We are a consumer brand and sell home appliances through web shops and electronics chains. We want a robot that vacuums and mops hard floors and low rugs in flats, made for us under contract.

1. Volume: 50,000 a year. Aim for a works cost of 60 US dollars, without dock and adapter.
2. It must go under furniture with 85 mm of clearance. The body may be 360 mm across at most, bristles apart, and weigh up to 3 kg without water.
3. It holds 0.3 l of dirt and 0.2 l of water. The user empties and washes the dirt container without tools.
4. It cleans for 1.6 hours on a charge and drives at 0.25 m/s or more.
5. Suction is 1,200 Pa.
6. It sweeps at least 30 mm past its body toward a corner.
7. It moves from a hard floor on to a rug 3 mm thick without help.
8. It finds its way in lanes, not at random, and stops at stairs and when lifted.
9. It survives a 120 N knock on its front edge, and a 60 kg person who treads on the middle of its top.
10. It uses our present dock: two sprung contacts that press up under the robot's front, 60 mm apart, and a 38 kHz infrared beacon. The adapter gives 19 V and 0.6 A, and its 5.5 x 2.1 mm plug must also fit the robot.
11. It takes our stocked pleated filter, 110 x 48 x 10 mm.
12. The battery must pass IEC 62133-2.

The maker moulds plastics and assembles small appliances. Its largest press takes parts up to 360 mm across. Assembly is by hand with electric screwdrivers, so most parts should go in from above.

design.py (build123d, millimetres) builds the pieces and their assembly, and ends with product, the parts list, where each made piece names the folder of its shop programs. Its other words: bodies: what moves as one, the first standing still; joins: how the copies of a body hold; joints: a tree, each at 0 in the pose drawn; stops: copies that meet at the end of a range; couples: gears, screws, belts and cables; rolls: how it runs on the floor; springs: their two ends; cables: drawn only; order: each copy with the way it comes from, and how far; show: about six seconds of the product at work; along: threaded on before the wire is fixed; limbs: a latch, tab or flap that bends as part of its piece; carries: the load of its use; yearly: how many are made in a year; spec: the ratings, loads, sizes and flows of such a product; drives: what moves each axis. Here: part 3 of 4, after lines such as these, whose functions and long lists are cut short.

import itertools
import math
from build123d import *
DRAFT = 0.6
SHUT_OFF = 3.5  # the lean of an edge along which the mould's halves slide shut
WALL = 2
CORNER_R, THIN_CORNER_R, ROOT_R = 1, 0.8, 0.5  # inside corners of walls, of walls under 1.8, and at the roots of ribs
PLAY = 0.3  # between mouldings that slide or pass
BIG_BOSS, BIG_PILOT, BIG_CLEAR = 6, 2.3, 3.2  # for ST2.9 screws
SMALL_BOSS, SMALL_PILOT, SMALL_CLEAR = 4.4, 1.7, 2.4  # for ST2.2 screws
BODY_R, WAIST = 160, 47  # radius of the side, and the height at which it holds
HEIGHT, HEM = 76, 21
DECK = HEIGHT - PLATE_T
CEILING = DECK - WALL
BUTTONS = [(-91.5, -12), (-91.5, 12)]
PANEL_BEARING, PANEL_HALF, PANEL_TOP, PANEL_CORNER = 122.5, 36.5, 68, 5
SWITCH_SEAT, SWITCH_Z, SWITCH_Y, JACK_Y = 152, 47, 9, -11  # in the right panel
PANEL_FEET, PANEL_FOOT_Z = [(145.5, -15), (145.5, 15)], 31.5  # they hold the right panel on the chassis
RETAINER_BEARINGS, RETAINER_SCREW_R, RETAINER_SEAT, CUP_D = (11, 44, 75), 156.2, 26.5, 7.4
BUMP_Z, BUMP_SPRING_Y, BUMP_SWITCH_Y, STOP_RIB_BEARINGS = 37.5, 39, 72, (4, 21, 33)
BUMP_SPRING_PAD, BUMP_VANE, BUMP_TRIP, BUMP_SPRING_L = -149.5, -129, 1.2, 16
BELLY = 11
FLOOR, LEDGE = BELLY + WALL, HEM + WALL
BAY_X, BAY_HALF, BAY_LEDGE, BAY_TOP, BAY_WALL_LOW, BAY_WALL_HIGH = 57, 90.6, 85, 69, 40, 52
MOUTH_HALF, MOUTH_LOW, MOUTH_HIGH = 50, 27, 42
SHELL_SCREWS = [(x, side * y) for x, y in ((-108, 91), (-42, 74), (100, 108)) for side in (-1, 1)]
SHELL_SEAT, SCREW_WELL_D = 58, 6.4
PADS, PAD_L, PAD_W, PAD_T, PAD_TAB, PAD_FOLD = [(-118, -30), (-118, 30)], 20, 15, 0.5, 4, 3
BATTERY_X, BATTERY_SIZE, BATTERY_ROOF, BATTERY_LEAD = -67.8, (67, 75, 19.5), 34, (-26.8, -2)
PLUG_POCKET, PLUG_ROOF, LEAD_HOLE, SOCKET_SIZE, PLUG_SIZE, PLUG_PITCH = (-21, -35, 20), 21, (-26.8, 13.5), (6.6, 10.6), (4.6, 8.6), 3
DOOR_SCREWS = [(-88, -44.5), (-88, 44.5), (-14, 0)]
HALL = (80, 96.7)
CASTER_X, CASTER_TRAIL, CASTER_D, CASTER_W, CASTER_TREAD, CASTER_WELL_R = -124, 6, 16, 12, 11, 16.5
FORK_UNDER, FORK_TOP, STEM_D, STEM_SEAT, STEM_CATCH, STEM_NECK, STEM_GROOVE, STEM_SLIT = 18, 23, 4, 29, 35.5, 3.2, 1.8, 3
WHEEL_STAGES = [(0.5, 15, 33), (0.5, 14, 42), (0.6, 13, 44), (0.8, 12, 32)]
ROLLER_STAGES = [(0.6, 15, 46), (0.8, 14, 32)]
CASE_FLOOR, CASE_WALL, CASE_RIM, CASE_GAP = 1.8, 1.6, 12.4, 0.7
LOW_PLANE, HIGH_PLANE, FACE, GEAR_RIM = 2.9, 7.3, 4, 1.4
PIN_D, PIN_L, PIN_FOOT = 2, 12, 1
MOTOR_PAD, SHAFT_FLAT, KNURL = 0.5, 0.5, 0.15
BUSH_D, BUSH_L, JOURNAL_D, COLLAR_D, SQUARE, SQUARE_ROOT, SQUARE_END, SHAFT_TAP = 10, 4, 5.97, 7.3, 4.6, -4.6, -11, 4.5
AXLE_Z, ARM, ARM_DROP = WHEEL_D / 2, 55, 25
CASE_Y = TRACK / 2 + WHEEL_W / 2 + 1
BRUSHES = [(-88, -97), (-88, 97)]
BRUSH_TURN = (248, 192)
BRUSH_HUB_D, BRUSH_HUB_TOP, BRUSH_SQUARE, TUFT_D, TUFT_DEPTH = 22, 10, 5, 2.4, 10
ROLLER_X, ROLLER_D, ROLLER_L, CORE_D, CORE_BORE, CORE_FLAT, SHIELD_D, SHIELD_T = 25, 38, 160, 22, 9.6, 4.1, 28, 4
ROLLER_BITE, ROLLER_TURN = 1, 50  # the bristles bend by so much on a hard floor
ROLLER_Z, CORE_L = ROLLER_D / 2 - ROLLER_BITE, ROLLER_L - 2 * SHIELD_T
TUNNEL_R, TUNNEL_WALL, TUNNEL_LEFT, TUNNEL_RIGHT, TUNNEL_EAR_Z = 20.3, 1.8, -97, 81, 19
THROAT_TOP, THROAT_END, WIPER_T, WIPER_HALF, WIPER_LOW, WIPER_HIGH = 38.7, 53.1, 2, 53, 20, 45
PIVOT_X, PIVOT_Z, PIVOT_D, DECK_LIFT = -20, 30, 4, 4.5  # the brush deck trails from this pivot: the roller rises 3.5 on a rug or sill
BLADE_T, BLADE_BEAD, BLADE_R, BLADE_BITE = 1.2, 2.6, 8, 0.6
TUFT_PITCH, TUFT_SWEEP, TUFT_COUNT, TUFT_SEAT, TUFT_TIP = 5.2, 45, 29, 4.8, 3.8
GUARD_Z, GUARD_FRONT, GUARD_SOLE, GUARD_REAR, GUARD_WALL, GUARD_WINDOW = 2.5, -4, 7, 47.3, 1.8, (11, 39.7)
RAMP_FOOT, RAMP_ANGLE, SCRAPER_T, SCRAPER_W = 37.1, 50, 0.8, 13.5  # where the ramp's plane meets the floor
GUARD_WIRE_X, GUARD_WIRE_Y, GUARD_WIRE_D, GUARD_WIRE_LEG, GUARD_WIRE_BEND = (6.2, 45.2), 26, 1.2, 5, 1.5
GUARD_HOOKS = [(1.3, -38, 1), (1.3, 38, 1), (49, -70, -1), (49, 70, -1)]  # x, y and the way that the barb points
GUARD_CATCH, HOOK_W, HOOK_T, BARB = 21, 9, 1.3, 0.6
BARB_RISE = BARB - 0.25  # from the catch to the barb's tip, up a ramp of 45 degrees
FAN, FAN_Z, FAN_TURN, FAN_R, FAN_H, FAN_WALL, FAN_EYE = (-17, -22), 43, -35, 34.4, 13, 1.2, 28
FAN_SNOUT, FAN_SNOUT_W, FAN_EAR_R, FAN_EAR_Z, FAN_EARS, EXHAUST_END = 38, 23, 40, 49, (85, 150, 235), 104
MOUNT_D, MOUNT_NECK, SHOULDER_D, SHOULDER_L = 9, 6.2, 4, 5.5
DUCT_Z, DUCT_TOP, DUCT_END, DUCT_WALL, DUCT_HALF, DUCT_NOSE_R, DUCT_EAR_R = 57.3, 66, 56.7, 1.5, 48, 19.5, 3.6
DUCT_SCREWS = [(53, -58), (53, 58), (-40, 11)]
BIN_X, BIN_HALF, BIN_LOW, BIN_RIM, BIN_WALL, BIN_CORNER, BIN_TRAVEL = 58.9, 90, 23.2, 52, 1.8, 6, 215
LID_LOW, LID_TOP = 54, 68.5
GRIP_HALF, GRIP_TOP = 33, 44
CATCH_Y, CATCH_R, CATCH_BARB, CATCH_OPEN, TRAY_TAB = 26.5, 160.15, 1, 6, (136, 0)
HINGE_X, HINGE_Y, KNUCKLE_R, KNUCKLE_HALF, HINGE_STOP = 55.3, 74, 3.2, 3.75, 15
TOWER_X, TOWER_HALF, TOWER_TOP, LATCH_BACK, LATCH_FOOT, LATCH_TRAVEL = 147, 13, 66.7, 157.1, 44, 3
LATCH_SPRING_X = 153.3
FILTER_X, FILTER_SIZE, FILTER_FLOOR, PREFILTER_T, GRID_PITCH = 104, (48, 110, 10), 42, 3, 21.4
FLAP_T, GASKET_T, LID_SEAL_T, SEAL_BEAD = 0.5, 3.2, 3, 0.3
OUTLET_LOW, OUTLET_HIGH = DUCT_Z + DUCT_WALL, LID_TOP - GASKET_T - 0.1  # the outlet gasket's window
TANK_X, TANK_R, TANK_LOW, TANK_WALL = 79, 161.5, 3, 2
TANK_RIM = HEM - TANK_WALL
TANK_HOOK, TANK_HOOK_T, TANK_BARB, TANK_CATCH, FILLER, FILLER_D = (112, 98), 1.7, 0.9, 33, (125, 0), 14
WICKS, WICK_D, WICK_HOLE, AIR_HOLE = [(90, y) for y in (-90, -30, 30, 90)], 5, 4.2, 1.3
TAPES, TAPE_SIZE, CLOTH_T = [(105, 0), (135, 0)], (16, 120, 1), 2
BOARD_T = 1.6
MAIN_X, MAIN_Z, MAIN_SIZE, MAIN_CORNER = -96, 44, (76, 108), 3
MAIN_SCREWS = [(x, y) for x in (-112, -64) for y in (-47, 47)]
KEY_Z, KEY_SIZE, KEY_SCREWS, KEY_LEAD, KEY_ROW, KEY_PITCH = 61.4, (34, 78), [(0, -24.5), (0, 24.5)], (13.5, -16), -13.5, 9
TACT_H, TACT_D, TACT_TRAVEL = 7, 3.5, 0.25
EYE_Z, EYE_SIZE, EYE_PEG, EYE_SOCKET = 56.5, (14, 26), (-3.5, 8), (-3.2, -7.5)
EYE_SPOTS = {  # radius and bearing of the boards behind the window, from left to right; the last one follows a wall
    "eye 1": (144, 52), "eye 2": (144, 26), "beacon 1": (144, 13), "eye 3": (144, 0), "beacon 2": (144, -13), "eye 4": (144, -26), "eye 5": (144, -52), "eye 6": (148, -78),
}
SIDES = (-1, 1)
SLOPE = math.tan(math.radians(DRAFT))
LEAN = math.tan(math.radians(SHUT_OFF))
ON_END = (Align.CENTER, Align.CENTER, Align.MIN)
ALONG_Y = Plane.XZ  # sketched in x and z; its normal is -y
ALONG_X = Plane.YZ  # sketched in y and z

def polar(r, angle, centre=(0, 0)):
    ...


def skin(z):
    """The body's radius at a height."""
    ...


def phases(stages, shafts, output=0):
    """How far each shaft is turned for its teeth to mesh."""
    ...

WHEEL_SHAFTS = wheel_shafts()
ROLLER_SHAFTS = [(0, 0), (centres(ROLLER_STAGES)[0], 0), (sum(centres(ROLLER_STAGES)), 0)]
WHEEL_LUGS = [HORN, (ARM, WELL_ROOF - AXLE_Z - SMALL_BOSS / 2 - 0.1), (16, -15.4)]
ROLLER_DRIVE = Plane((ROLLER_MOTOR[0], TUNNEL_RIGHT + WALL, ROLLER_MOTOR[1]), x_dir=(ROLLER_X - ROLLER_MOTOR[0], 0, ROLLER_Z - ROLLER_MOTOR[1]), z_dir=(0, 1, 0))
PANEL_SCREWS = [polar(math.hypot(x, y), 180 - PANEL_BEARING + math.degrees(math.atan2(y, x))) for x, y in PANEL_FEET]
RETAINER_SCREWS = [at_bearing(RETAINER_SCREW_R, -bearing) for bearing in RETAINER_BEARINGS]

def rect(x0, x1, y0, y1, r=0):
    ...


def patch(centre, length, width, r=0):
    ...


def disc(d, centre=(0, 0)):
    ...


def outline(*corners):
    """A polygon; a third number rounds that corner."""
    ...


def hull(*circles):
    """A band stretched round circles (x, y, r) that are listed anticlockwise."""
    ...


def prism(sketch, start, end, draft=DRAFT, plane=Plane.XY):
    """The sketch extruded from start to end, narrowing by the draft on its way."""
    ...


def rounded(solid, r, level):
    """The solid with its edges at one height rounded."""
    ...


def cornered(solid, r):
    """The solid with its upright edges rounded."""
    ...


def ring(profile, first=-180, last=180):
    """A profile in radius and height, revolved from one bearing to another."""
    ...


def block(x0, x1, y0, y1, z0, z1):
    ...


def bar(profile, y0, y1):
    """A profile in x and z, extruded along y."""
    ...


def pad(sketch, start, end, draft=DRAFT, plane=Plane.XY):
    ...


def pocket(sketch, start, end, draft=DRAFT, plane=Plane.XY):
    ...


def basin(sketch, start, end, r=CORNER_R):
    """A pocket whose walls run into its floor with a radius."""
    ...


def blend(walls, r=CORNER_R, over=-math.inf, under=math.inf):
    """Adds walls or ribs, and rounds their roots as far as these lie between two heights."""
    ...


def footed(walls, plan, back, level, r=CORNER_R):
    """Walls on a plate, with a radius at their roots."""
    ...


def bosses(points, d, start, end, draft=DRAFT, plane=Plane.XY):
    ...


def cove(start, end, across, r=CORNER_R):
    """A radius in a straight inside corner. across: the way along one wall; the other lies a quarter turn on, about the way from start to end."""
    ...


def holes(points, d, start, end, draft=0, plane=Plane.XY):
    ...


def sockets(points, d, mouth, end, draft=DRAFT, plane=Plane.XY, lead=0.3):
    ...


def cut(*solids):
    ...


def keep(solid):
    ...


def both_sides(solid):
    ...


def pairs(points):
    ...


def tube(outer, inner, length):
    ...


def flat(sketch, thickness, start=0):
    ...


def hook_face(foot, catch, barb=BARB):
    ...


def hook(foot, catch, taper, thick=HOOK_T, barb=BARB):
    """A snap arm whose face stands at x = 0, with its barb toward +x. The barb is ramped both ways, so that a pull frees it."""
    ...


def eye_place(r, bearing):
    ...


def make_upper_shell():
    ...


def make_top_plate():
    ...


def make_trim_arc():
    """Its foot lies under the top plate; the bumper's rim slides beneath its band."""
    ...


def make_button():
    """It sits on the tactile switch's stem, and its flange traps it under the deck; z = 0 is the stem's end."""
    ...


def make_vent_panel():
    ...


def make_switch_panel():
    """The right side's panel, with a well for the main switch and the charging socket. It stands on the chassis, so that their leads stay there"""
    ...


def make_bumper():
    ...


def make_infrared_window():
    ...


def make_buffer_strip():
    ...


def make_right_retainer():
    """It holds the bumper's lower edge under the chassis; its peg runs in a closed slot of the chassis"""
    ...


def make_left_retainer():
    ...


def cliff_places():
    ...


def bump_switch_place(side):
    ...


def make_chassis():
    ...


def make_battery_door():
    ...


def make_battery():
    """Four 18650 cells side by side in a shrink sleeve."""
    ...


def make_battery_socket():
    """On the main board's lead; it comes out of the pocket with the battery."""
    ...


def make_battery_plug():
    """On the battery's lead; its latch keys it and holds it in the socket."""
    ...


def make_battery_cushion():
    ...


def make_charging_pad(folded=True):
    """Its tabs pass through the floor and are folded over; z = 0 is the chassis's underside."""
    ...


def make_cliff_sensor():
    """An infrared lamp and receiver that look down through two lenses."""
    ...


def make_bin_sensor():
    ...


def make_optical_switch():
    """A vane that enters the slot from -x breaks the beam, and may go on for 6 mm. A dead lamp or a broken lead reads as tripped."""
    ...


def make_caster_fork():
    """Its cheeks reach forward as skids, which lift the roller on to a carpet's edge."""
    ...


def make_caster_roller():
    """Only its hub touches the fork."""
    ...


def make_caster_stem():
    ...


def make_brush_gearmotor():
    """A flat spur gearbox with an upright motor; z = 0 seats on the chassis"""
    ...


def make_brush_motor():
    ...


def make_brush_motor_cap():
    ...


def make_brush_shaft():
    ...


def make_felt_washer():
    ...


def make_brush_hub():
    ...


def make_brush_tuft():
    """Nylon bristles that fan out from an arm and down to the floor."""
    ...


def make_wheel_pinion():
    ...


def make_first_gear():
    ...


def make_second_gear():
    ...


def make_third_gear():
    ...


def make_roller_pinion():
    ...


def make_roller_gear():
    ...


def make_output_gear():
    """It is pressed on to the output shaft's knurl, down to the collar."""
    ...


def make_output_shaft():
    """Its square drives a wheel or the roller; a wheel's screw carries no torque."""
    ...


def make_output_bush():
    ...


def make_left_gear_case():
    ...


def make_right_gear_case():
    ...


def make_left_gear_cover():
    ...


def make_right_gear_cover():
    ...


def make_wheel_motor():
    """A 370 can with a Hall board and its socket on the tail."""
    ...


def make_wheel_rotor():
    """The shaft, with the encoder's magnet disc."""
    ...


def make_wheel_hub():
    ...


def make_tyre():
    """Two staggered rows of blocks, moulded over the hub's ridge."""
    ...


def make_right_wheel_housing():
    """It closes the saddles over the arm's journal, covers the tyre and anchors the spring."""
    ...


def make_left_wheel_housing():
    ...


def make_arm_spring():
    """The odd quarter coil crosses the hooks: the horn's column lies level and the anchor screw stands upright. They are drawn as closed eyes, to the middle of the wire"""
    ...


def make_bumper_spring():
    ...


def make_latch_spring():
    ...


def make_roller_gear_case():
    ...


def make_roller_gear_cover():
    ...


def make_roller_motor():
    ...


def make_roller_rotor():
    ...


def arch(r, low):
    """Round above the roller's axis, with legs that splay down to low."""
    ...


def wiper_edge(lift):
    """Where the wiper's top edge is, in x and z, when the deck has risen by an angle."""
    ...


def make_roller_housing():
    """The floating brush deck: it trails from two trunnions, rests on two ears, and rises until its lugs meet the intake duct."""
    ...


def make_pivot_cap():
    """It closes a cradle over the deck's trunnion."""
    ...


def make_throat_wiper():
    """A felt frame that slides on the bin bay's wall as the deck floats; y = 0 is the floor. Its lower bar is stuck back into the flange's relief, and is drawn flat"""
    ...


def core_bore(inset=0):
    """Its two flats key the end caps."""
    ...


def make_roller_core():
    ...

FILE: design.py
def make_roller_tuft():
    with BuildPart() as tuft:
        length = (ROLLER_D - CORE_D) / 2 + TUFT_SEAT
        add(ring(outline((0, 0), (TUFT_D / 2 + 0.03, 0), (TUFT_D / 2 + 0.03, TUFT_SEAT), (TUFT_TIP / 2, length), (0, length))))
    return tuft.part


def make_roller_blade():
    """Its edge is notched to pass the guard's wires."""
    with BuildPart() as blade:
        pad(disc(BLADE_BEAD, (BLADE_R, 0)) + rect(BLADE_R, ROLLER_Z + BLADE_BITE, -BLADE_T / 2, BLADE_T / 2), 0.1 - CORE_L / 2, CORE_L / 2 - 0.1, 0)
        cut(*[bar(rect(CORE_D / 2 + 2.5, ROLLER_D, side * GUARD_WIRE_Y - 2, side * GUARD_WIRE_Y + 2), -2, 2) for side in SIDES])
    return blade.part


def roller_cap():
    """A hair shield with a spigot that is cemented into the core; z = 0 meets the core's end."""
    with BuildPart() as cap:
        add(ring(outline((0, 0), (SHIELD_D / 2, 0), (SHIELD_D / 2 - 0.05, SHIELD_T), (SHIELD_D / 2 - 1.5, SHIELD_T), (SHIELD_D / 2 - 1.55, 1.8, THIN_CORNER_R), (0, 1.8))))
        pad(core_bore(0.03), 0, -6)
    return cap.part


def make_drive_cap():
    with BuildPart() as cap:
        add(roller_cap())
        cut(rounded(cornered(prism(patch((0, 0), SQUARE + 0.3, SQUARE + 0.3), 1.8, -4.6), THIN_CORNER_R), ROOT_R, -4.6))
    return cap.part


def make_idle_cap():
    with BuildPart() as cap:
        add(roller_cap())
        bosses([(0, 0)], 6, 1.8, SHIELD_T)
        sockets([(0, 0)], 3, SHIELD_T, -4, 0)
    return cap.part


def ramp_x(z):
    """Where the guard's ramp is at a height."""
    return RAMP_FOOT + z / math.tan(math.radians(RAMP_ANGLE))


def make_roller_end_plate():
    """It carries the idle bush and fills the tunnel; z runs away from the roller."""
    with BuildPart() as plate:
        pad(Pos(-ROLLER_X, -ROLLER_Z) * (arch(TUNNEL_R - 0.2, GUARD_Z + GUARD_WALL) & outline((5, 11.2), (12, GUARD_Z + GUARD_WALL), (ramp_x(GUARD_Z + GUARD_WALL) - PLAY, GUARD_Z + GUARD_WALL), (ramp_x(BELLY) - PLAY, BELLY), (46, 50), (4, 50))), 0, WALL)
        bosses([(0, 0)], 9.6, WALL, 7.4)
        sockets([(0, 0)], 5.93, 0, 6, 0)  # the idle cap's hub traps the bush
    return plate.part


def make_idle_bush():
    with BuildPart() as bush:
        add(tube(6, 3.04, 6))
        chamfer(bush.edges().filter_by(GeomType.CIRCLE), 0.2)
    return bush.part


def guard_room(grow=0):
    """The room under the tunnel; its rear wall is the foot of the ramp."""
    front, low, back = ROLLER_X - TUNNEL_R - grow, GUARD_Z + GUARD_WALL - grow, 0.8 * grow
    profile = outline((front, BELLY), (ramp_x(BELLY) + back, BELLY), (ramp_x(low) + back, low), (GUARD_SOLE + 0.6 - grow / 3, low), (front + 0.05, low + 2.3 + grow / 2))
    room = (bar(profile, -110, 110) & prism(rect(-20, 70, TUNNEL_LEFT - grow, TUNNEL_RIGHT - 0.1 + grow), BELLY, 0)).solid()
    return room.fillet(THIN_CORNER_R, [edge for end in (0, -1) for edge in room.faces().sort_by(Axis.Y)[end].edges().sort_by(Axis.Z)[:-1]])


def nose_hollow(grow=0):
    """Between the sloping nose and the wall that meets the tunnel."""
    wall = ROLLER_X - TUNNEL_R - TUNNEL_WALL + grow
    profile = outline((GUARD_FRONT + 2.9 - 1.6 * grow, BELLY), (wall, BELLY), (wall - 0.04, BELLY - 2.2 - grow), (wall - 1.1, BELLY - 2.2 - grow))
    return bar(profile, -110, 110) & prism(rect(-20, 70, TUNNEL_LEFT - grow, TUNNEL_RIGHT - 0.1 + grow), BELLY, 0)


def ramp_width():
    return prism(rect(0, 70, PLAY - MOUTH_HALF, MOUTH_HALF - PLAY), BELLY - 2, 40, SHUT_OFF)


def upper_ramp():
    """From the scraper's top edge up to the throat's sill."""
    lip = THROAT_END - TUNNEL_WALL - 0.4
    return bar(outline((ramp_x(BELLY), BELLY), (GUARD_REAR, BELLY - 1.5), (lip - 0.05, MOUTH_LOW - 4.5), (lip, MOUTH_LOW), (lip - 1, MOUTH_LOW)), -60, 60) & ramp_width()


def wire_grooves():
    """The guard's wires lie flush with its sole."""
    return [bar(rect(*GUARD_WIRE_X, 0, GUARD_Z + GUARD_WIRE_D / 2 + GUARD_WIRE_BEND + 0.1), y - GUARD_WIRE_D / 2 - 0.03, y + GUARD_WIRE_D / 2 + 0.03) for y in (-GUARD_WIRE_Y, GUARD_WIRE_Y)]


def hook_place(x, y, way):
    return Pos(x, y, 0) * Rot(0, 0, 90 - 90 * way)


def guard_hook_taper():
    """The hooks' flanks lean, as the mould shuts along them."""
    return prism(patch((0, 0), 10, HOOK_W + 1.6), GUARD_Z - 1, GUARD_CATCH + 3, SHUT_OFF)


def barb_window():
    """Steel rises through the floor here to form the barb."""
    low, tip = GUARD_Z - 1, GUARD_CATCH + BARB_RISE
    return bar(outline(*hook_face(low, GUARD_CATCH), (0.8, tip), (0.8 + (tip - low) * LEAN, low)), -HOOK_W, HOOK_W) & guard_hook_taper()


def shield_rooms():
    return [bar(disc(SHIELD_D + 1.2, (ROLLER_X, ROLLER_Z)), side * (CORE_L / 2 - 0.6), side * (ROLLER_L / 2 + 0.2 + 0.3 * (side > 0))) for side in SIDES]


def make_roller_guard():
    """It snaps on to the floating deck. Its nose rides up on rugs and sills, and its ramp leads from the scraper into the throat."""
    floor, plate_back, (front, rear) = GUARD_Z + GUARD_WALL, -ROLLER_L / 2 - 0.3 - WALL, GUARD_WIRE_X
    heel, top = ramp_x(GUARD_Z) + GUARD_WALL / math.sin(math.radians(RAMP_ANGLE)), GUARD_Z + GUARD_WIRE_D / 2 + GUARD_WIRE_LEG + 0.1
    profile = outline((GUARD_FRONT, BELLY), (GUARD_FRONT + 0.02, BELLY - 0.5), (GUARD_SOLE, GUARD_Z), (heel, GUARD_Z), (GUARD_REAR - 0.02, BELLY - 1.7), (GUARD_REAR, BELLY))
    with BuildPart() as guard:
        add(bar(profile, -110, 110) & prism(rect(-20, 70, TUNNEL_LEFT - TUNNEL_WALL, TUNNEL_RIGHT + WALL - 0.3), BELLY, 0))
        for _, y in pairs([(0, GUARD_WIRE_Y)]):  # lugs for the wires' rear legs
            add(bar(rect(heel - 1, rear + 1.7, GUARD_Z + 0.8, BELLY - 1), y - 3, y + 3) & prism(rect(heel - 2, rear + 1.7, y - 1.8, y + 1.8), BELLY - 1, 0))
        cut(guard_room(), nose_hollow())
        add(upper_ramp())
        for x, y, way in GUARD_HOOKS:
            if way < 0:  # a shelf carries each rear hook
                pad(rect(GUARD_REAR - 0.9, x + 1.8, y - 6.6, y + 6.6), BELLY, BELLY - 2.5)
            add(hook_place(x, y, way) * hook(BELLY - 2.3, GUARD_CATCH, guard_hook_taper()))
            cut(hook_place(x, y, way) * barb_window())
        for x in (ROLLER_X - 10, ROLLER_X + 10):  # fingers lock the roller's end plate
            finger = prism(rect(x - 0.9, x + 0.9, TUNNEL_LEFT + 0.5, plate_back), floor - 0.5, ROLLER_Z)
            add(footed(finger, rect(x - 2, x + 2, TUNNEL_LEFT + 1, plate_back - 0.5), floor - 1, floor, ROOT_R))
            pad(rect(x - 0.9, x + 0.9, TUNNEL_LEFT - 1, TUNNEL_LEFT + 2), floor - 0.5, BELLY)
        bosses(pairs([(front, GUARD_WIRE_Y)]), 3.6, floor - 0.2, top + 0.4)
        pocket(rect(*GUARD_WINDOW, -CORE_L / 2 - 0.6, CORE_L / 2 + 0.6, 1), GUARD_Z - 1, floor + 0.5, 0)
        cut(*shield_rooms(), *wire_grooves())
        holes(pairs([(front, GUARD_WIRE_Y)]), GUARD_WIRE_D + 0.06, 0, top + 0.4)
        holes(pairs([(rear, GUARD_WIRE_Y)]), GUARD_WIRE_D + 0.06, 0, top)
    return guard.part


def make_guard_wire():
    front, rear = GUARD_WIRE_X
    with BuildPart() as wire:
        with BuildLine(Plane.XZ) as path:
            FilletPolyline((front, GUARD_WIRE_LEG), (front, 0), (rear, 0), (rear, GUARD_WIRE_LEG), radius=GUARD_WIRE_BEND)
        with BuildSketch(Plane(path.line @ 0, z_dir=path.line % 0)):
            Circle(GUARD_WIRE_D / 2)
        sweep()
    return wire.part


def make_scraper():
    """A rubber lip that lies on the ramp and carries it on down to the floor, at x = 0; it is notched for the wires."""
    notches = [rect(-1, 5.2, y - 0.8, y + 0.8) for y in (-GUARD_WIRE_Y, GUARD_WIRE_Y)]
    return flat(rect(0, SCRAPER_W, 1 - CORE_L / 2, CORE_L / 2 - 1) - notches, SCRAPER_T)


# Blower and ducts


def scroll_plan(inset):
    return disc(2 * (FAN_R - inset)) + rect(0, FAN_SNOUT + inset, inset - FAN_R, FAN_SNOUT_W - FAN_R - inset)


def make_blower():
    """The scroll with its brushless motor beneath; the outlet points along +x."""
    with BuildPart() as blower:
        pad(scroll_plan(0), 0, FAN_H, 0)
        for angle in FAN_EARS:  # forks for the rubber mounts
            fork = rect(FAN_R - 2, FAN_EAR_R + 3.5, -5.5, 5.5, 1.5) - hull((FAN_EAR_R, 0, MOUNT_NECK / 2), (FAN_EAR_R + 6, 0, MOUNT_NECK / 2))
            pad(Rot(0, 0, angle - FAN_TURN) * fork, FAN_EAR_Z - FAN_Z, FAN_EAR_Z - FAN_Z + WALL, 0)
        bosses([(0, 0)], 26, 0, -19, 0)
        pocket(scroll_plan(FAN_WALL), FAN_WALL, FAN_H - FAN_WALL, 0)
        holes([(0, 0)], FAN_EYE, FAN_H - 2, FAN_H)
        holes([(0, 0)], 3.06, -17, 2)
    return blower.part


def make_impeller():
    r, low, high = 28, FAN_WALL + 0.6, FAN_H - FAN_WALL - 0.6
    with BuildPart() as impeller:
        bosses([(0, 0)], 3, -16.9, low, 0)
        bosses([(0, 0)], 2 * r, low, low + 1, 0)
        bosses([(0, 0)], 4, low + 1, low + 5, 35)
        with BuildSketch(Plane.XY.offset(low + 1)):
            with BuildLine():
                ThreePointArc(polar(12, 0), polar(20, -26), polar(r - 0.3, -46))
                Line(polar(r - 0.3, -46), polar(r - 0.3, -43))
                ThreePointArc(polar(r - 0.3, -43), polar(20, -22), polar(12, 6))
                Line(polar(12, 6), polar(12, 0))
            blade = make_face(mode=Mode.PRIVATE)
            with PolarLocations(0, 9):
                add(blade)
        extrude(amount=high - low - 2)
        pad(disc(2 * r) - disc(FAN_EYE), high - 1, high, 0)
    return impeller.part


def make_blower_mount():
    """A rubber grommet; z = 0 stands on the post."""
    bore, neck, r = SHOULDER_D / 2 + 0.05, MOUNT_NECK / 2, MOUNT_D / 2
    with BuildPart() as grommet:
        add(ring(outline((bore, 0), (r, 0), (r, WALL), (neck, WALL), (neck, 2 * WALL), (r, 2 * WALL), (r, 3 * WALL), (bore, 3 * WALL))))
    return grommet.part


def make_blower_gasket():
    return flat(disc(FAN_EYE + 9) - disc(FAN_EYE), 2)


def make_exhaust_duct():
    """Its spigot sits in the blower's outlet, and it flares toward the vent; z runs with the air."""
    length, wide, high = EXHAUST_END - FAN_SNOUT + 5, FAN_SNOUT_W - 2 * FAN_WALL - 0.1, FAN_H - 2 * FAN_WALL - 0.1
    flare = 2 * (length - 3) * SLOPE
    with BuildPart() as duct:
        pad(patch((0, 0), wide + flare, high + flare, 1.2), length, 3)
        pad(patch((0, 0), wide, high, 1.2 - flare / 2), 3, 0, 0)
        pocket(patch((0, 0), wide + flare - 2.2, high + flare - 2.2, 1), length, 0)
    return duct.part


def duct_plan(inset, end):
    return hull((*FAN, DUCT_NOSE_R - inset), (42, 6 - DUCT_HALF - DUCT_WALL, 6 - inset), (42, DUCT_HALF + DUCT_WALL - 6, 6 - inset)) + rect(42, end, inset - DUCT_HALF - DUCT_WALL, DUCT_HALF + DUCT_WALL - inset)


def make_intake_duct():
    """From the bin's outlet to the blower's eye."""
    floor, frame = DUCT_Z + DUCT_WALL, DUCT_HALF + 5.5
    with BuildPart() as duct:
        pad(duct_plan(0, DUCT_END), DUCT_Z, DUCT_TOP)
        pad(rect(DUCT_END - DUCT_WALL, DUCT_END, -frame, frame), DUCT_Z, DUCT_TOP)
        pad(rect(DUCT_END - DUCT_WALL, DUCT_END, -frame, frame), DUCT_Z, DUCT_Z - 3)
        pad(rect(BAY_X - 2.1, DUCT_END + 0.05, 0.15 - MOUTH_HALF, MOUTH_HALF - 0.15), DUCT_Z, MOUTH_HIGH)  # the lintel of the dirt mouth
        low, high = wiper_edge(0), wiper_edge(DECK_LIFT + 0.3)
        root, wide = high[0] - (DUCT_Z - high[1]) * SLOPE, DUCT_HALF + 1
        brow = bar(outline(low, high, (root, DUCT_Z), (BAY_X - 1, DUCT_Z), (BAY_X - 1, WIPER_HIGH)), -MOUTH_HALF, MOUTH_HALF)  # follows the wiper as the deck rises
        add(brow & prism(rect(root - 1, BAY_X, 0.15 - MOUTH_HALF, MOUTH_HALF - 0.15), DUCT_Z, MOUTH_HIGH))
        add(bar(outline((root - 1, DUCT_Z), (root, DUCT_Z, THIN_CORNER_R), (root + SLOPE, DUCT_Z - 1), (root + 1, DUCT_Z - 1), (root + 1, DUCT_Z + 1), (root - 1, DUCT_Z + 1)), -wide, wide))
        for (x, y), root in zip(DUCT_SCREWS, [(50, -DUCT_HALF), (50, DUCT_HALF), (-22, -10)]):
            pad(hull((x, y, DUCT_EAR_R), (*root, 5)), DUCT_Z, floor)
        basin(duct_plan(DUCT_WALL + 0.1, DUCT_END + 2), DUCT_TOP, floor, THIN_CORNER_R)
        blend(prism(Pos(30, -5) * Rot(0, 0, 10) * patch((0, 0), 30, 1.3), floor, DUCT_TOP), ROOT_R)  # a vane props the cover
        holes([FAN], FAN_EYE, DUCT_Z, floor)
        holes(DUCT_SCREWS, BIG_CLEAR, DUCT_Z, floor)
    return duct.part


def make_duct_cover():
    frame = DUCT_HALF + 5.5
    with BuildPart() as cover:
        pad(duct_plan(0.1, DUCT_END - 0.1), DUCT_TOP, DUCT_TOP + DUCT_WALL)
        pad(rect(DUCT_END - DUCT_WALL, DUCT_END + 0.1, -frame, frame), DUCT_TOP, LID_TOP)
        add(prism(duct_plan(DUCT_WALL + 0.25, 50), DUCT_TOP, DUCT_TOP - 1, 0) - prism(duct_plan(DUCT_WALL + 1.35, 60), DUCT_TOP, DUCT_TOP - 1, 0))  # locates it for welding
    return cover.part


# Dust bin


def bin_plan(inset=0, notched=False):
    with BuildSketch() as plan:
        Circle(skin(BIN_RIM) - inset)
        add(rect(BIN_X + inset, 200, inset - BIN_HALF, BIN_HALF - inset), mode=Mode.INTERSECT)
        fillet(plan.vertices().filter_by(lambda corner: corner.X < BIN_X + 20), max(BIN_CORNER - inset, 1))
        fillet(plan.vertices().filter_by(lambda corner: corner.X > 100 and abs(corner.Y) > 50), 1.5)
        if notched:
            add(rect(TOWER_X - PLAY - inset, 200, -TOWER_HALF - PLAY - inset, TOWER_HALF + PLAY + inset, 1 + inset / 2), mode=Mode.SUBTRACT)
    return plan.sketch


def tower_plan(inset=0):
    return disc(2 * (skin(BIN_RIM) - inset)) & rect(TOWER_X + inset, 200, inset - TOWER_HALF, TOWER_HALF - inset, 0.8)


def bin_inlet():
    return block(BIN_X - 5, BIN_X + BIN_WALL + 0.6, 2 - MOUTH_HALF, MOUTH_HALF - 2, MOUTH_LOW + 0.5, MOUTH_HIGH)


def grips(grow=0):
    """Two recesses, for a finger and a thumb to hold the latch's tower by."""
    return both_sides(rounded(prism(rect(TOWER_X - grow, 175, TOWER_HALF + 0.3 - grow, GRIP_HALF + grow, 1 + grow), BIN_LOW - 1, GRIP_TOP + grow), ROOT_R, GRIP_TOP + grow))

def make_dust_bin():
    floor, splay = BIN_LOW + BIN_WALL, (BIN_RIM - BIN_LOW) * SLOPE
    within = prism(bin_plan(1), BIN_RIM, BIN_LOW + 1)
    with BuildPart() as tub:
        pad(bin_plan(), BIN_RIM, BIN_LOW)
        chamfer(tub.faces().sort_by(Axis.Z)[0].edges(), 0.6)
        basin(bin_plan(BIN_WALL), BIN_RIM, floor)
        with BuildPart(mode=Mode.PRIVATE) as ribs:
            for x, y in pairs([(75, BIN_HALF - 2), (115, BIN_HALF - 2)]):  # the filter tray rests on these
                pad(patch((x, y), 1.6, 6), BIN_LOW, BIN_RIM - 1.6)
            for x, y in pairs([(147, 55)]):
                pad(patch((x, y), 7, 1.6), BIN_LOW, BIN_RIM - 1.6)
            gusset = bar(outline((BIN_X, BIN_LOW), (BIN_X + 24, BIN_LOW), (BIN_X + 9, BIN_RIM - 1.6), (BIN_X, BIN_RIM - 1.6)), -BIN_HALF, BIN_HALF)
            for _, y in pairs([(0, HINGE_Y - 6), (0, HINGE_Y + 6)]):  # gussets carry the hinges, and the tray
                add(gusset & prism(rect(BIN_X - 5, BIN_X + 30, y - 1, y + 1), BIN_LOW, BIN_RIM))
            keep(within)
        blend(ribs.part, ROOT_R, under=BIN_RIM - 1.6)
        blend([grip & within for grip in grips(BIN_WALL)], THIN_CORNER_R)
        with BuildPart(mode=Mode.PRIVATE) as fittings:
            pad(rect(TOWER_X - splay, 170, -TOWER_HALF - splay, TOWER_HALF + splay, 0.8 + splay), BIN_LOW, BIN_RIM)
            pad(rect(HALL[0] + 5 - 9.3, HALL[0] + 4.3, BIN_HALF - 6.6, BIN_HALF), BIN_LOW, floor + 6)  # the magnet's pocket
            keep(within)
        add([fittings.part, cove(*[(TOWER_X - splay + BIN_WALL * SLOPE, side * TOWER_HALF, floor) for side in SIDES], (-1, 0, 0), THIN_CORNER_R)])
        cut(*grips())
        pocket(rect(HALL[0] - 3.1, HALL[0] + 3.1, BIN_HALF - 5.25, BIN_HALF - 2.1), floor + 6.5, floor)
        pad(bin_plan(0.5) - bin_plan(1.5), BIN_RIM, BIN_RIM + SEAL_BEAD, 0)  # bites into the lid's seal
        pad(tower_plan(), BIN_RIM, TOWER_TOP)
        shaft = prism(rect(TOWER_X + 1.8, LATCH_BACK + 0.5, 1.8 - TOWER_HALF, TOWER_HALF - 1.8), TOWER_TOP, floor)
        cut(shaft.fillet(ROOT_R, shaft.edges().sort_by(Axis.Z)[:-4]))
        pocket(rect(LATCH_BACK - 1, 170, -8.5, 8.5), TOWER_TOP, BIN_RIM)  # for the thumb pad
        bosses([(LATCH_SPRING_X, 0)], 3.8, floor, floor + 4)
        knuckle = disc(2 * KNUCKLE_R, (HINGE_X, BIN_RIM)) + outline((HINGE_X, BIN_RIM), (HINGE_X - 1.5, BIN_RIM - 2.6), (BIN_X + 1, BIN_RIM - 9), (BIN_X + 1, BIN_RIM))
        for y in (HINGE_Y - 6, HINGE_Y + 6):
            add(both_sides(bar(knuckle, y - 2, y + 2)))
        for side in SIDES:
            holes([(HINGE_X, BIN_RIM)], PIN_D, side * (HINGE_Y - 9), side * (HINGE_Y + 9), plane=ALONG_Y)
        cut(bin_inlet())
    return tub.part


def bin_outlet():
    return block(BIN_X - 5, BIN_X + BIN_WALL + 0.6, 1 - DUCT_HALF, DUCT_HALF - 1, DUCT_Z + DUCT_WALL, DUCT_TOP)


def lid_catch():
    """It hangs outside the bin and hooks under the roof of a grip, where a fingertip lifts it off."""
    outside, barb, under = CATCH_R + HOOK_T, CATCH_R - CATCH_BARB, GRIP_TOP - 0.1
    profile = outline((barb - 0.3, LID_LOW), (CATCH_R, LID_LOW), (CATCH_R, under), (barb, under), (barb + 0.02, under - 0.6), (CATCH_R + 0.2, under - 3), (outside - 0.1, under - 3),
                      (outside + 0.05, LID_LOW), (outside, LID_LOW + 3), (barb - 0.3, LID_LOW + 7))
    plan = patch((BODY_R, CATCH_Y), 20, HOOK_W)
    return ring(profile, 180, 200) & (prism(plan, LID_LOW, 0) + prism(plan, LID_LOW, LID_TOP))


def make_bin_lid():
    """Two catches hold it shut on its seal. It folds right over, until the cheeks of its hinges lie on the bin's front."""
    with BuildPart() as lid:
        pad(bin_plan(0, True), LID_LOW, LID_TOP)
        with BuildSketch(mode=Mode.PRIVATE) as hollow:
            add(bin_plan(BIN_WALL, True))
            fillet(hollow.vertices().group_by(Axis.X)[-1], 1.5 * CORNER_R)
        basin(hollow.sketch, LID_LOW, LID_TOP - BIN_WALL)
        blend(both_sides(prism(patch((FILTER_X, 30), FILTER_SIZE[0] - 1, 1.5), LID_TOP - 1, FILTER_FLOOR + PREFILTER_T + FILTER_SIZE[2])), ROOT_R)  # ribs hold the filter's frame down
        seal = BIN_RIM + LID_SEAL_T + PLAY
        rib = bar(outline((BIN_X + 1, seal), (BIN_X + 20, seal), (BIN_X + 70, LID_TOP - 3), (BIN_X + 70, LID_TOP - 1), (BIN_X + 1, LID_TOP - 1)), 0, BIN_HALF)
        for y in (HINGE_Y - 2.8, HINGE_Y + 2.8):  # ribs carry the load of the hinges' cheeks into the top
            blend(both_sides(rib & prism(rect(BIN_X - 5, 150, y - 0.85, y + 0.85), LID_TOP, LID_LOW)), ROOT_R, over=seal)
        front, rear, top = HINGE_X - KNUCKLE_R, HINGE_X + KNUCKLE_R, BIN_RIM + HINGE_STOP
        with BuildPart(mode=Mode.PRIVATE) as knuckle:
            add(bar(outline((front, BIN_RIM), (rear, BIN_RIM), (rear + 0.05, LID_LOW), (BIN_X + 1, LID_LOW), (BIN_X + 1, top + 1), (front + HINGE_STOP * SLOPE, top)), 0, BIN_HALF))
            keep(prism(patch((HINGE_X, HINGE_Y), 30, 2 * KNUCKLE_HALF), BIN_RIM, LID_TOP))
            pocket(patch((HINGE_X, HINGE_Y), 30, 2 * (KNUCKLE_HALF - BIN_WALL)), LID_TOP, LID_LOW + 2)
            add(bar(disc(2 * KNUCKLE_R, (HINGE_X, BIN_RIM)) & rect(0, BIN_X, 0, BIN_RIM), HINGE_Y - KNUCKLE_HALF, HINGE_Y + KNUCKLE_HALF))
        add([*both_sides(knuckle.part), *both_sides(lid_catch())])
        for side in SIDES:
            holes([(HINGE_X, BIN_RIM)], PIN_D + 0.2, side * (HINGE_Y - 5), side * (HINGE_Y + 5), plane=ALONG_Y)
        cut(bin_outlet())
    return lid.part


def filter_pocket(grow=0):
    return prism(patch((FILTER_X, 0), FILTER_SIZE[0] + 0.6 + 2 * grow, FILTER_SIZE[1] + 0.6 + 2 * grow, 2 + grow), BIN_RIM, FILTER_FLOOR - grow)


def around_tower(gap):
    return rect(TOWER_X - gap, 200, -TOWER_HALF - gap, TOWER_HALF + gap, 0.8 + gap)


def make_filter_tray():
    """It roofs the dirt chamber; the air rises through the grid of its pocket. It is lifted out by its tab, with the filters in it."""
    with BuildPart() as tray:
        pad(bin_plan(BIN_WALL + 0.25) - around_tower(0.25), BIN_RIM, BIN_RIM - 1.6)
        blend(prism(patch(TRAY_TAB, 1.8, 28, 0.5), BIN_RIM, LID_TOP - BIN_WALL - 1), ROOT_R)
        blend(filter_pocket(1.5), THIN_CORNER_R, under=BIN_RIM)
        cut(filter_pocket())
        for x in (-11.5, 11.5):
            for k in range(5):
                pocket(patch((FILTER_X + x, (k - 2) * GRID_PITCH), 20.5, 19, 1.5), FILTER_FLOOR + 0.5, FILTER_FLOOR - 2, 0)
    return tray.part


def make_lid_seal():
    """It is bonded to the tray only; its outer edge lies loose on the bin's rim, and hugs the latch's tower."""
    return flat(bin_plan(0.4) - around_tower(-0.4) - bin_plan(5.4, True), LID_SEAL_T)


def make_filter_seal():
    """It lies round the tray's pocket and grips the filter's frame, so that no air passes the filter by."""
    length, width = (size - 1.8 for size in FILTER_SIZE[:2])
    return flat(patch((0, 0), length + 7, width + 7, 4.6) - patch((0, 0), length, width, 1.1), LID_SEAL_T)


def make_prefilter():
    return flat(patch((0, 0), *FILTER_SIZE[:2], 2), PREFILTER_T)


def make_hepa_filter():
    """Pleated paper in a frame."""
    length, width, height = FILTER_SIZE
    pleats = 22
    ridge = [((k / pleats / 2 - 0.5) * (width - 3), 1 + k % 2 * (height - 3)) for k in range(2 * pleats + 1)]
    with BuildPart() as element:
        pad(patch((0, 0), length, width, 2) - patch((0, 0), length - 4, width - 4), 0, height, 0)
        pad(outline(*ridge, *[(y, z + 1) for y, z in reversed(ridge)]), 1.5 - length / 2, length / 2 - 1.5, 0, ALONG_X)
    return element.part


def make_inlet_gasket():
    return flat(patch((0, 0), 2 * MOUTH_HALF + 7, MOUTH_HIGH - MOUTH_LOW + 6.4, 2) - patch((0, 0), 2 * MOUTH_HALF - 2, MOUTH_HIGH - MOUTH_LOW - 0.4, 1), GASKET_T)


def make_outlet_gasket():
    high = OUTLET_HIGH - OUTLET_LOW
    return flat(patch((0, 0), 2 * DUCT_HALF + 8, high + 2 * GASKET_T, 2) - patch((0, 0), 2 * DUCT_HALF - 1, high, 1), GASKET_T)


def make_inlet_flap():
    """It hangs inside the inlet and keeps the dirt in; 100 Pa opens it. y = 0 is its top edge."""
    return flat(rect(-MOUTH_HALF - 1, MOUTH_HALF + 1, MOUTH_LOW - MOUTH_HIGH - 8, 0, 1), FLAP_T)


def make_bin_latch():
    """Its nose catches behind the shell's lintel, and the thumb pad presses it down."""
    half, front, blade = TOWER_HALF - 2.3, TOWER_X + 2.3, LATCH_BACK - 2.6
    nose, shoulder = CEILING - 0.7, TOWER_TOP
    with BuildPart() as latch:
        pad(rect(-half, half, LATCH_FOOT, shoulder), blade, LATCH_BACK, plane=ALONG_X)
        add(bar(outline((blade, shoulder - 1), (LATCH_BACK + 0.35, shoulder - 1), (LATCH_BACK + 0.35, nose), (LATCH_BACK - 0.3, nose), (blade, BAY_TOP - 0.4)), -6, 6))
        pad(rect(-half, half, LATCH_FOOT, LATCH_FOOT + 2), blade, front, plane=ALONG_X)
        for side in SIDES:
            pad(rect(side * half, side * (half - 1.6), LATCH_FOOT, shoulder), blade, front, plane=ALONG_X)
        pad(rect(-1.8, 1.8, LATCH_FOOT - 4, LATCH_FOOT + 1), blade, blade - 2.4, plane=ALONG_X)  # centres the spring
        for k in range(4):
            low = BIN_RIM + LATCH_TRAVEL + k * 2.7
            pad(rect(-8, 8, low, low + 1.5), LATCH_BACK, BODY_R - 0.2, plane=ALONG_X)
    return latch.part


def make_latch_cap():
    with BuildPart() as cap:
        pad(tower_plan(0.16), TOWER_TOP, LID_TOP)
        pad(rect(TOWER_X + 2, TOWER_X + 3.4, -8, 8), TOWER_TOP, TOWER_TOP - 1.2)  # locates it for welding
        pocket(rect(LATCH_BACK - 2.9, LATCH_BACK + 2 * PLAY, -6 - PLAY, 6 + PLAY), TOWER_TOP, LID_TOP, 0)
    return cap.part


# Water tank and mop


def tank_plan(inset=0):
    with BuildSketch() as plan:
        Circle(TANK_R - inset)
        add(rect(TANK_X + inset, 200, -200, 200), mode=Mode.INTERSECT)
        fillet(plan.vertices(), max(4 - inset, 1))
    return plan.sketch


def make_water_tank():
    floor = TANK_LOW + TANK_WALL
    with BuildPart() as tank:
        pad(tank_plan(), TANK_RIM, TANK_LOW)
        chamfer(tank.faces().sort_by(Axis.Z)[0].edges(), 0.8)
        basin(tank_plan(TANK_WALL), TANK_RIM, floor)
        blend(both_sides(prism(rect(TANK_X + 14, 136, 59.3, 60.7), floor, TANK_RIM)), ROOT_R)  # baffles
        bosses(WICKS, WICK_D + 2.8, floor, floor + 1)
        holes(WICKS, WICK_HOLE, TANK_LOW, floor + 1)
    return tank.part


def tank_hook_places():
    return [Pos(TANK_HOOK[0], side * TANK_HOOK[1], 0) * Rot(0, 0, side * 90) for side in SIDES]


def make_tank_cover():
    with BuildPart() as cover:
        pad(tank_plan(), TANK_RIM, HEM)
        add(prism(tank_plan(TANK_WALL + 0.15), TANK_RIM, TANK_RIM - 1.5, 0) - prism(tank_plan(TANK_WALL + 1.3), TANK_RIM, TANK_RIM - 1.5, 0))  # locates it for welding
        arm = hook(HEM, TANK_CATCH, prism(patch((0, 0), 10, HOOK_W), HEM, TANK_CATCH + 3), TANK_HOOK_T, TANK_BARB)
        add([place * arm for place in tank_hook_places()])
        holes([FILLER], FILLER_D, TANK_RIM, HEM)
    return cover.part


def make_tank_plug():
    """z = 0 lies on the tank's cover"""
    r = FILLER_D / 2
    with BuildPart() as plug:
        add(ring(outline((0, 1.4), (r + 2.5, 1.4), (r + 2.5, 0), (r + 0.3, 0), (r + 0.3, -TANK_WALL - 0.1), (r + 0.7, -TANK_WALL - 0.5), (r - 0.4, -4), (r - 1.4, -4), (r - 1.5, 0), (0, 0))))
        holes([(0, 0)], AIR_HOLE, 0, 1.4)  # lets air in as the wicks draw water
        pad(rect(r, r + 9, -3, 3, 2), 0, 1.4, 0)
    return plug.part


def make_wick():
    return flat(disc(WICK_D), 4)


def make_mop_tape():
    return flat(patch((0, 0), *TAPE_SIZE[:2], 3), TAPE_SIZE[2])


def make_mop_cloth():
    return flat(tank_plan(3), CLOTH_T)


# Boards, switches and fasteners


def board(size, corner, screws, d):
    with BuildPart() as laminate:
        pad(patch((0, 0), *size, corner), 0, BOARD_T, 0)
        holes(screws, d, 0, BOARD_T)
    return laminate.part


def make_main_board():
    return board(MAIN_SIZE, MAIN_CORNER, [(x - MAIN_X, y) for x, y in MAIN_SCREWS], BIG_CLEAR)


def make_button_board():
    return board(KEY_SIZE, 2, KEY_SCREWS, SMALL_CLEAR)


def make_obstacle_board():
    """Its parts hang downward; +x looks out through the window."""
    return board(EYE_SIZE, 1.5, [(0, 0), EYE_PEG], SMALL_CLEAR)


def make_beacon_board():
    """It hangs like an obstacle board, and carries a receiver for the dock's beacon."""
    return board(EYE_SIZE, 1.5, [(0, 0), EYE_PEG], SMALL_CLEAR)


def make_tactile_switch():
    with BuildPart() as body:
        pad(patch((0, 0), 6, 6), 0, 3.5, 0)
        for y in (-2.25, 2.25):
            pad(patch((0, y), 9, 0.7), 0, 0.3, 0)
        holes([(0, 0)], TACT_D + 0.2, 2.7 - TACT_TRAVEL, 3.5)
    return body.part


def make_tactile_stem():
    with BuildPart() as stem:
        bosses([(0, 0)], TACT_D, 2.7, TACT_H, 0)
        chamfer(stem.edges().filter_by(GeomType.CIRCLE).sort_by(Axis.Z)[-1], 0.15)
    return stem.part


def make_main_switch():
    """Rocker switch 21 x 15; z = 0 is the panel's face."""
    with BuildPart() as housing:
        pad(patch((0, 0), 21, 15, 1), 0, 2, 0)
        pad(patch((0, 0), 18.9, 12.7), 0, -12.5, 0)
        barb = bar(outline((9.4, -1.9), (10.15, -2.4), (9.4, -8)), -2.9, 2.9)
        add([barb, barb.mirror(Plane.YZ)])
        pocket(patch((0, 0), 16.9, 11.3), 2, -4.6, 0)
        holes([(0, 1)], 1.3, -6.1, 6.1, plane=ALONG_Y)
        for x in (0, 7):
            pad(patch((x, 0), 0.8, 4.8), -12.5, -20, 0)
    return housing.part


def make_main_rocker():
    with BuildPart() as rocker:
        add(bar(Pos(0, 1) * Rot(0, 0, 10) * (disc(16.6) & outline((0, 1.3), (8.3, 2.8), (8.3, -2), (-8.3, -2), (-8.3, 2.8))), -5.5, 5.5))
        bosses([(0, 1)], 1.2, -6.05, 6.05, 0, ALONG_Y)
    return rocker.part


def make_charging_socket():
    with BuildPart() as socket:
        add(ring(outline((0, 2), (5, 2), (5, 0), (4, 0), (4, -8), (3.25, -8), (3.25, -13), (0, -13))))
        holes([(0, 0)], 5.7, 2, -7)
        bosses([(0, 0)], 2, -7, 1, 0)
    return socket.part


def make_socket_nut():
    with BuildPart() as nut:
        with BuildSketch():
            RegularPolygon(13 / 2, 6, major_radius=False)
            Circle(4, mode=Mode.SUBTRACT)
        extrude(amount=4)
    return nut.part


def pan_screw(d, length, head, height, point):
    with BuildPart() as screw:
        add(ring(outline((0, -length), (0.3 if point else d / 2 - 0.3, -length), (d / 2, (point or 0.3) - length), (d / 2, 0), (head / 2, 0), (head / 2, 0.55 * height), (0.33 * head, height), (0, height))))
        for turn in (0, 90):  # cross recess
            pocket(Rot(0, 0, turn) * patch((0, 0), 0.5 * head, 0.12 * head), height, 0.4 * height, 0)
    return screw.part


def make_big_screw():
    return pan_screw(2.9, 9.5, 5.5, 2.4, 2.3)


def make_blower_screw():
    """Its shoulder seats on the post, and sets the squeeze of the rubber mount."""
    with BuildPart() as screw:
        add(pan_screw(2.9, 13, 8, 2, 2.3))
        bosses([(0, 0)], SHOULDER_D, 0, -SHOULDER_L, 0)
    return screw.part


def make_small_screw(length=6.5):
    return pan_screw(2.2, length, 4.2, 1.8, 1.75)


def make_motor_screw():
    return pan_screw(2.5, 5, 5, 2.1, 0)


def dowel(d, length):
    with BuildPart() as pin:
        Cylinder(d / 2, length, align=ON_END)
        chamfer(pin.edges().filter_by(GeomType.CIRCLE), 0.2)
    return pin.part


def knurled_pin(d, length, knurl):
    """The straight knurl at its lower end bites into a plain hole of the pin's diameter."""
    with BuildPart() as pin:
        add(dowel(d, length))
        for k in range(10):
            pad(Rot(0, 0, 36 * k) * outline((d / 2 - 0.1, -0.2), ((d + KNURL) / 2, 0), (d / 2 - 0.1, 0.2)), 0.3, knurl, 0)
    return pin.part


def make_bin_magnet():
    return dowel(6, 3)


# Where the pieces sit

FLIP = Rot(180, 0, 0)
HANDS = {-1: "left", 1: "right"}
WHEEL_TURNS, ROLLER_TURNS = phases(WHEEL_STAGES, WHEEL_SHAFTS), phases(ROLLER_STAGES, ROLLER_SHAFTS, ROLLER_TURN)
COVER_TOP, BUSH_SEAT = CASE_RIM + CASE_FLOOR, LOW_PLANE - 0.2 - BUSH_L
ROLLER = Plane((ROLLER_X, 0, ROLLER_Z), x_dir=ROLLER_DRIVE.x_dir, z_dir=(0, 1, 0)).location * Rot(0, 0, ROLLER_TURN)
END_PLATE = Plane((ROLLER_X, -ROLLER_L / 2 - 0.3, ROLLER_Z), x_dir=(1, 0, 0), z_dir=(0, -1, 0)).location
BLOWER = Pos(*FAN, FAN_Z) * Rot(0, 0, FAN_TURN)
KEYS = Pos(BUTTONS[0][0], 0, KEY_Z)
SWITCH_PANEL = Rot(0, 0, 180 - PANEL_BEARING)
MAIN_SWITCH = SWITCH_PANEL * ALONG_X.location * Pos(SWITCH_Y, SWITCH_Z, SWITCH_SEAT)
JACK = SWITCH_PANEL * ALONG_X.location * Pos(JACK_Y, SWITCH_Z, SWITCH_SEAT)
CASTER_AXLE = Pos(CASTER_X + CASTER_TRAIL, 0, CASTER_D / 2) * Rot(90, 0, 0)
BATTERY_PLUG = Plane((*BATTERY_LEAD, FLOOR + SOCKET_SIZE[0] / 2), x_dir=(0, 0, -1), z_dir=(0, 1, 0)).location
BATTERY_Z, FLAP_TOP = FLOOR + 0.8, MOUTH_HIGH + 6.5


def on_arm(side, point=(0, 0), z=0, turn=0):
    """A place in a wheel's gear case; the right case is the left one's mirror image."""
    plane = Plane((-ARM, side * CASE_Y, AXLE_Z), x_dir=(1, 0, 0), z_dir=(0, side, 0))
    return plane.location * Pos(point[0], -side * point[1], z) * Rot(0, 0, -side * turn)


def on_drive(point=(0, 0), z=0, turn=0):
    return ROLLER_DRIVE.location * Pos(*point, z) * Rot(0, 0, turn)


def on_brush(side, z=0, turn=None):
    k = SIDES.index(side)
    return Pos(*BRUSHES[k], z) * Rot(0, 0, -side * 90 if turn is None else BRUSH_TURN[k] + turn)


def on_bin_front(z, inside=0):
    """On the drafted front wall of the bin or its lid, with z pointing forward."""
    ridge, lean = (BIN_RIM, -DRAFT) if z < BIN_RIM else (LID_LOW, DRAFT)
    return Pos(BIN_X + inside, 0, ridge) * Rot(0, lean, 0) * Plane((0, 0, z - ridge), x_dir=(0, -1, 0), z_dir=(-1, 0, 0)).location


def rearward(x, y, z):
    return Pos(x, y, z) * Rot(0, 90, 0)


OUTPUTS = [on_arm(-1, (ARM, 0)), on_arm(1, (ARM, 0)), on_drive(ROLLER_SHAFTS[-1], 0, ROLLER_TURN)]
LOOKOUTS = {name: eye_place(*spot) * FLIP for name, spot in EYE_SPOTS.items()}
EYES, BEACONS = ([place for name, place in LOOKOUTS.items() if kind in name] for kind in ("eye", "beacon"))

if __name__ == "__main__":
    chassis, battery_door, battery, battery_cushion, charging_pad = make_chassis(), make_battery_door(), make_battery(), make_battery_cushion(), make_charging_pad()
    battery_socket, battery_plug = make_battery_socket(), make_battery_plug()
    upper_shell, top_plate, trim_arc, button, vent_panel, switch_panel = make_upper_shell(), make_top_plate(), make_trim_arc(), make_button(), make_vent_panel(), make_switch_panel()
    bumper, infrared_window, buffer_strip, bumper_spring = make_bumper(), make_infrared_window(), make_buffer_strip(), make_bumper_spring()
    left_retainer, right_retainer = make_left_retainer(), make_right_retainer()
    caster_fork, caster_roller, caster_stem = make_caster_fork(), make_caster_roller(), make_caster_stem()
    left_gear_case, right_gear_case, left_gear_cover, right_gear_cover = make_left_gear_case(), make_right_gear_case(), make_left_gear_cover(), make_right_gear_cover()
    wheel_motor, wheel_rotor, wheel_hub, tyre, arm_spring = make_wheel_motor(), make_wheel_rotor(), make_wheel_hub(), make_tyre(), make_arm_spring()
    wheel_pinion, first_gear, second_gear, third_gear = make_wheel_pinion(), make_first_gear(), make_second_gear(), make_third_gear()
    output_gear, output_shaft, output_bush, gear_pin = make_output_gear(), make_output_shaft(), make_output_bush(), dowel(PIN_D, PIN_L)
    left_wheel_housing, right_wheel_housing = make_left_wheel_housing(), make_right_wheel_housing()
    roller_housing, roller_gear_case, roller_gear_cover = make_roller_housing(), make_roller_gear_case(), make_roller_gear_cover()
    roller_motor, roller_rotor, roller_pinion, roller_gear = make_roller_motor(), make_roller_rotor(), make_roller_pinion(), make_roller_gear()
    roller_core, roller_blade, roller_tuft, drive_cap, idle_cap = make_roller_core(), make_roller_blade(), make_roller_tuft(), make_drive_cap(), make_idle_cap()
    idle_pin, idle_bush, roller_end_plate = knurled_pin(3, 14, 6), make_idle_bush(), make_roller_end_plate()
    roller_guard, guard_wire, scraper, pivot_cap, throat_wiper = make_roller_guard(), make_guard_wire(), make_scraper(), make_pivot_cap(), make_throat_wiper()
    brush_gearmotor, brush_motor, brush_motor_cap, brush_shaft = make_brush_gearmotor(), make_brush_motor(), make_brush_motor_cap(), make_brush_shaft()
    felt_washer, brush_hub, brush_tuft = make_felt_washer(), make_brush_hub(), make_brush_tuft()
    blower, impeller, blower_mount, blower_gasket = make_blower(), make_impeller(), make_blower_mount(), make_blower_gasket()
    exhaust_duct, intake_duct, duct_cover = make_exhaust_duct(), make_intake_duct(), make_duct_cover()
    dust_bin, bin_lid, bin_latch, latch_cap, latch_spring, bin_magnet = make_dust_bin(), make_bin_lid(), make_bin_latch(), make_latch_cap(), make_latch_spring(), make_bin_magnet()
    filter_tray, lid_seal, filter_seal, prefilter, hepa_filter = make_filter_tray(), make_lid_seal(), make_filter_seal(), make_prefilter(), make_hepa_filter()
    inlet_gasket, outlet_gasket, inlet_flap, hinge_pin, caster_axle = make_inlet_gasket(), make_outlet_gasket(), make_inlet_flap(), knurled_pin(PIN_D, 16, 3.8), dowel(PIN_D, 18)
    water_tank, tank_cover, tank_plug, wick, mop_tape, mop_cloth = make_water_tank(), make_tank_cover(), make_tank_plug(), make_wick(), make_mop_tape(), make_mop_cloth()
    main_board, button_board, obstacle_board, cliff_sensor, bin_sensor = make_main_board(), make_button_board(), make_obstacle_board(), make_cliff_sensor(), make_bin_sensor()
    beacon_board, optical_switch, tactile_switch, tactile_stem = make_beacon_board(), make_optical_switch(), make_tactile_switch(), make_tactile_stem()
    main_switch, main_rocker, charging_socket, socket_nut = make_main_switch(), make_main_rocker(), make_charging_socket(), make_socket_nut()
    big_screw, blower_screw, small_screw, cover_screw, motor_screw = make_big_screw(), make_blower_screw(), make_small_screw(), make_small_screw(9.5), make_motor_screw()

    assembly = Compound(children=[
        Pos(0, 0, 0) * chassis,  # Chassis-1
        Pos(0, 0, 0) * upper_shell,  # Upper shell-1
        *[Pos(x, y, SHELL_SEAT - WALL) * FLIP * big_screw for x, y in SHELL_SCREWS],  # Shell screw
        Pos(0, 0, DECK) * top_plate,  # Top plate-1
        Pos(0, 0, 0) * trim_arc,  # Trim arc-1
        Rot(0, 0, 180 + PANEL_BEARING) * vent_panel,  # Vent panel-1
        SWITCH_PANEL * switch_panel,  # Switch panel-1
        *[Pos(x, y, PANEL_FOOT_Z + WALL / 2) * small_screw for x, y in PANEL_SCREWS],  # Panel screw
        MAIN_SWITCH * main_switch,  # Main switch-1
        MAIN_SWITCH * main_rocker,  # Main rocker-1
        JACK * charging_socket,  # Charging socket-1
        JACK * Pos(0, 0, -WALL - 4) * socket_nut,  # Socket nut-1
        KEYS * button_board,  # Button board-1
        *[KEYS * Pos(x, y) * FLIP * small_screw for x, y in KEY_SCREWS],  # Button board screw
        *[Pos(x, y, KEY_Z + BOARD_T) * tactile_switch for x, y in BUTTONS],  # Tactile switch
        *[Pos(x, y, KEY_Z + BOARD_T) * tactile_stem for x, y in BUTTONS],  # Tactile stem
        *[Pos(x, y, KEY_Z + BOARD_T + TACT_H) * button for x, y in BUTTONS],  # Button
        *[place * obstacle_board for place in EYES],  # Obstacle board
        *[place * Pos(0, 0, BOARD_T) * small_screw for place in EYES],  # Obstacle board screw
        *[place * beacon_board for place in BEACONS],  # Beacon board
        *[place * Pos(0, 0, BOARD_T) * small_screw for place in BEACONS],  # Beacon board screw
        Pos(0, 0, 0) * bumper,  # Bumper-1
        Pos(0, 0, 0) * infrared_window,  # Infrared window-1
        Pos(0, 0, 0) * buffer_strip,  # Buffer strip-1
        Pos(0, 0, 0) * left_retainer,  # Left retainer-1
        Pos(0, 0, 0) * right_retainer,  # Right retainer-1
        *[Pos(x, y, RETAINER_SEAT - 1.5) * FLIP * small_screw for x, y in pairs(RETAINER_SCREWS)],  # Retainer screw
        *[rearward(BUMP_SPRING_PAD, side * BUMP_SPRING_Y, BUMP_Z) * bumper_spring for side in SIDES],  # Bumper spring
        *[bump_switch_place(side) * optical_switch for side in SIDES],  # Bump switch
        Pos(MAIN_X, 0, MAIN_Z) * main_board,  # Main board-1
        *[Pos(x, y, MAIN_Z + BOARD_T) * big_screw for x, y in MAIN_SCREWS],  # Main board screw
        *[place * Pos(0, 0, LEDGE) * cliff_sensor for place in cliff_places()],  # Cliff sensor
        Pos(*HALL, LEDGE) * bin_sensor,  # Bin sensor-1
        *[Pos(x, y, BELLY) * charging_pad for x, y in PADS],  # Charging pad
        Pos(BATTERY_X, 0, BATTERY_Z) * battery,  # Battery-1
        Pos(BATTERY_X, 0, BATTERY_Z + BATTERY_SIZE[2]) * battery_cushion,  # Battery cushion-1
        BATTERY_PLUG * battery_socket,  # Battery socket-1
        BATTERY_PLUG * battery_plug,  # Battery plug-1
        Pos(0, 0, 0) * battery_door,  # Battery door-1
        *[Pos(x, y, BELLY) * FLIP * big_screw for x, y in DOOR_SCREWS],  # Door screw
        Pos(CASTER_X, 0, 0) * caster_fork,  # Caster fork-1
        Pos(CASTER_X, 0, FORK_UNDER) * caster_stem,  # Caster stem-1
        CASTER_AXLE * caster_roller,  # Caster roller-1
        CASTER_AXLE * Pos(0, 0, 9) * FLIP * caster_axle,  # Caster axle-1
        on_arm(-1) * left_gear_case,  # Left gear case-1
        on_arm(1) * right_gear_case,  # Right gear case-1
        on_arm(-1) * left_gear_cover,  # Left gear cover-1
        on_arm(1) * right_gear_cover,  # Right gear cover-1
        *[on_arm(side, lug, COVER_TOP) * cover_screw for side in SIDES for lug in WHEEL_LUGS],  # Wheel cover screw
        *[on_arm(side) * wheel_motor for side in SIDES],  # Wheel motor
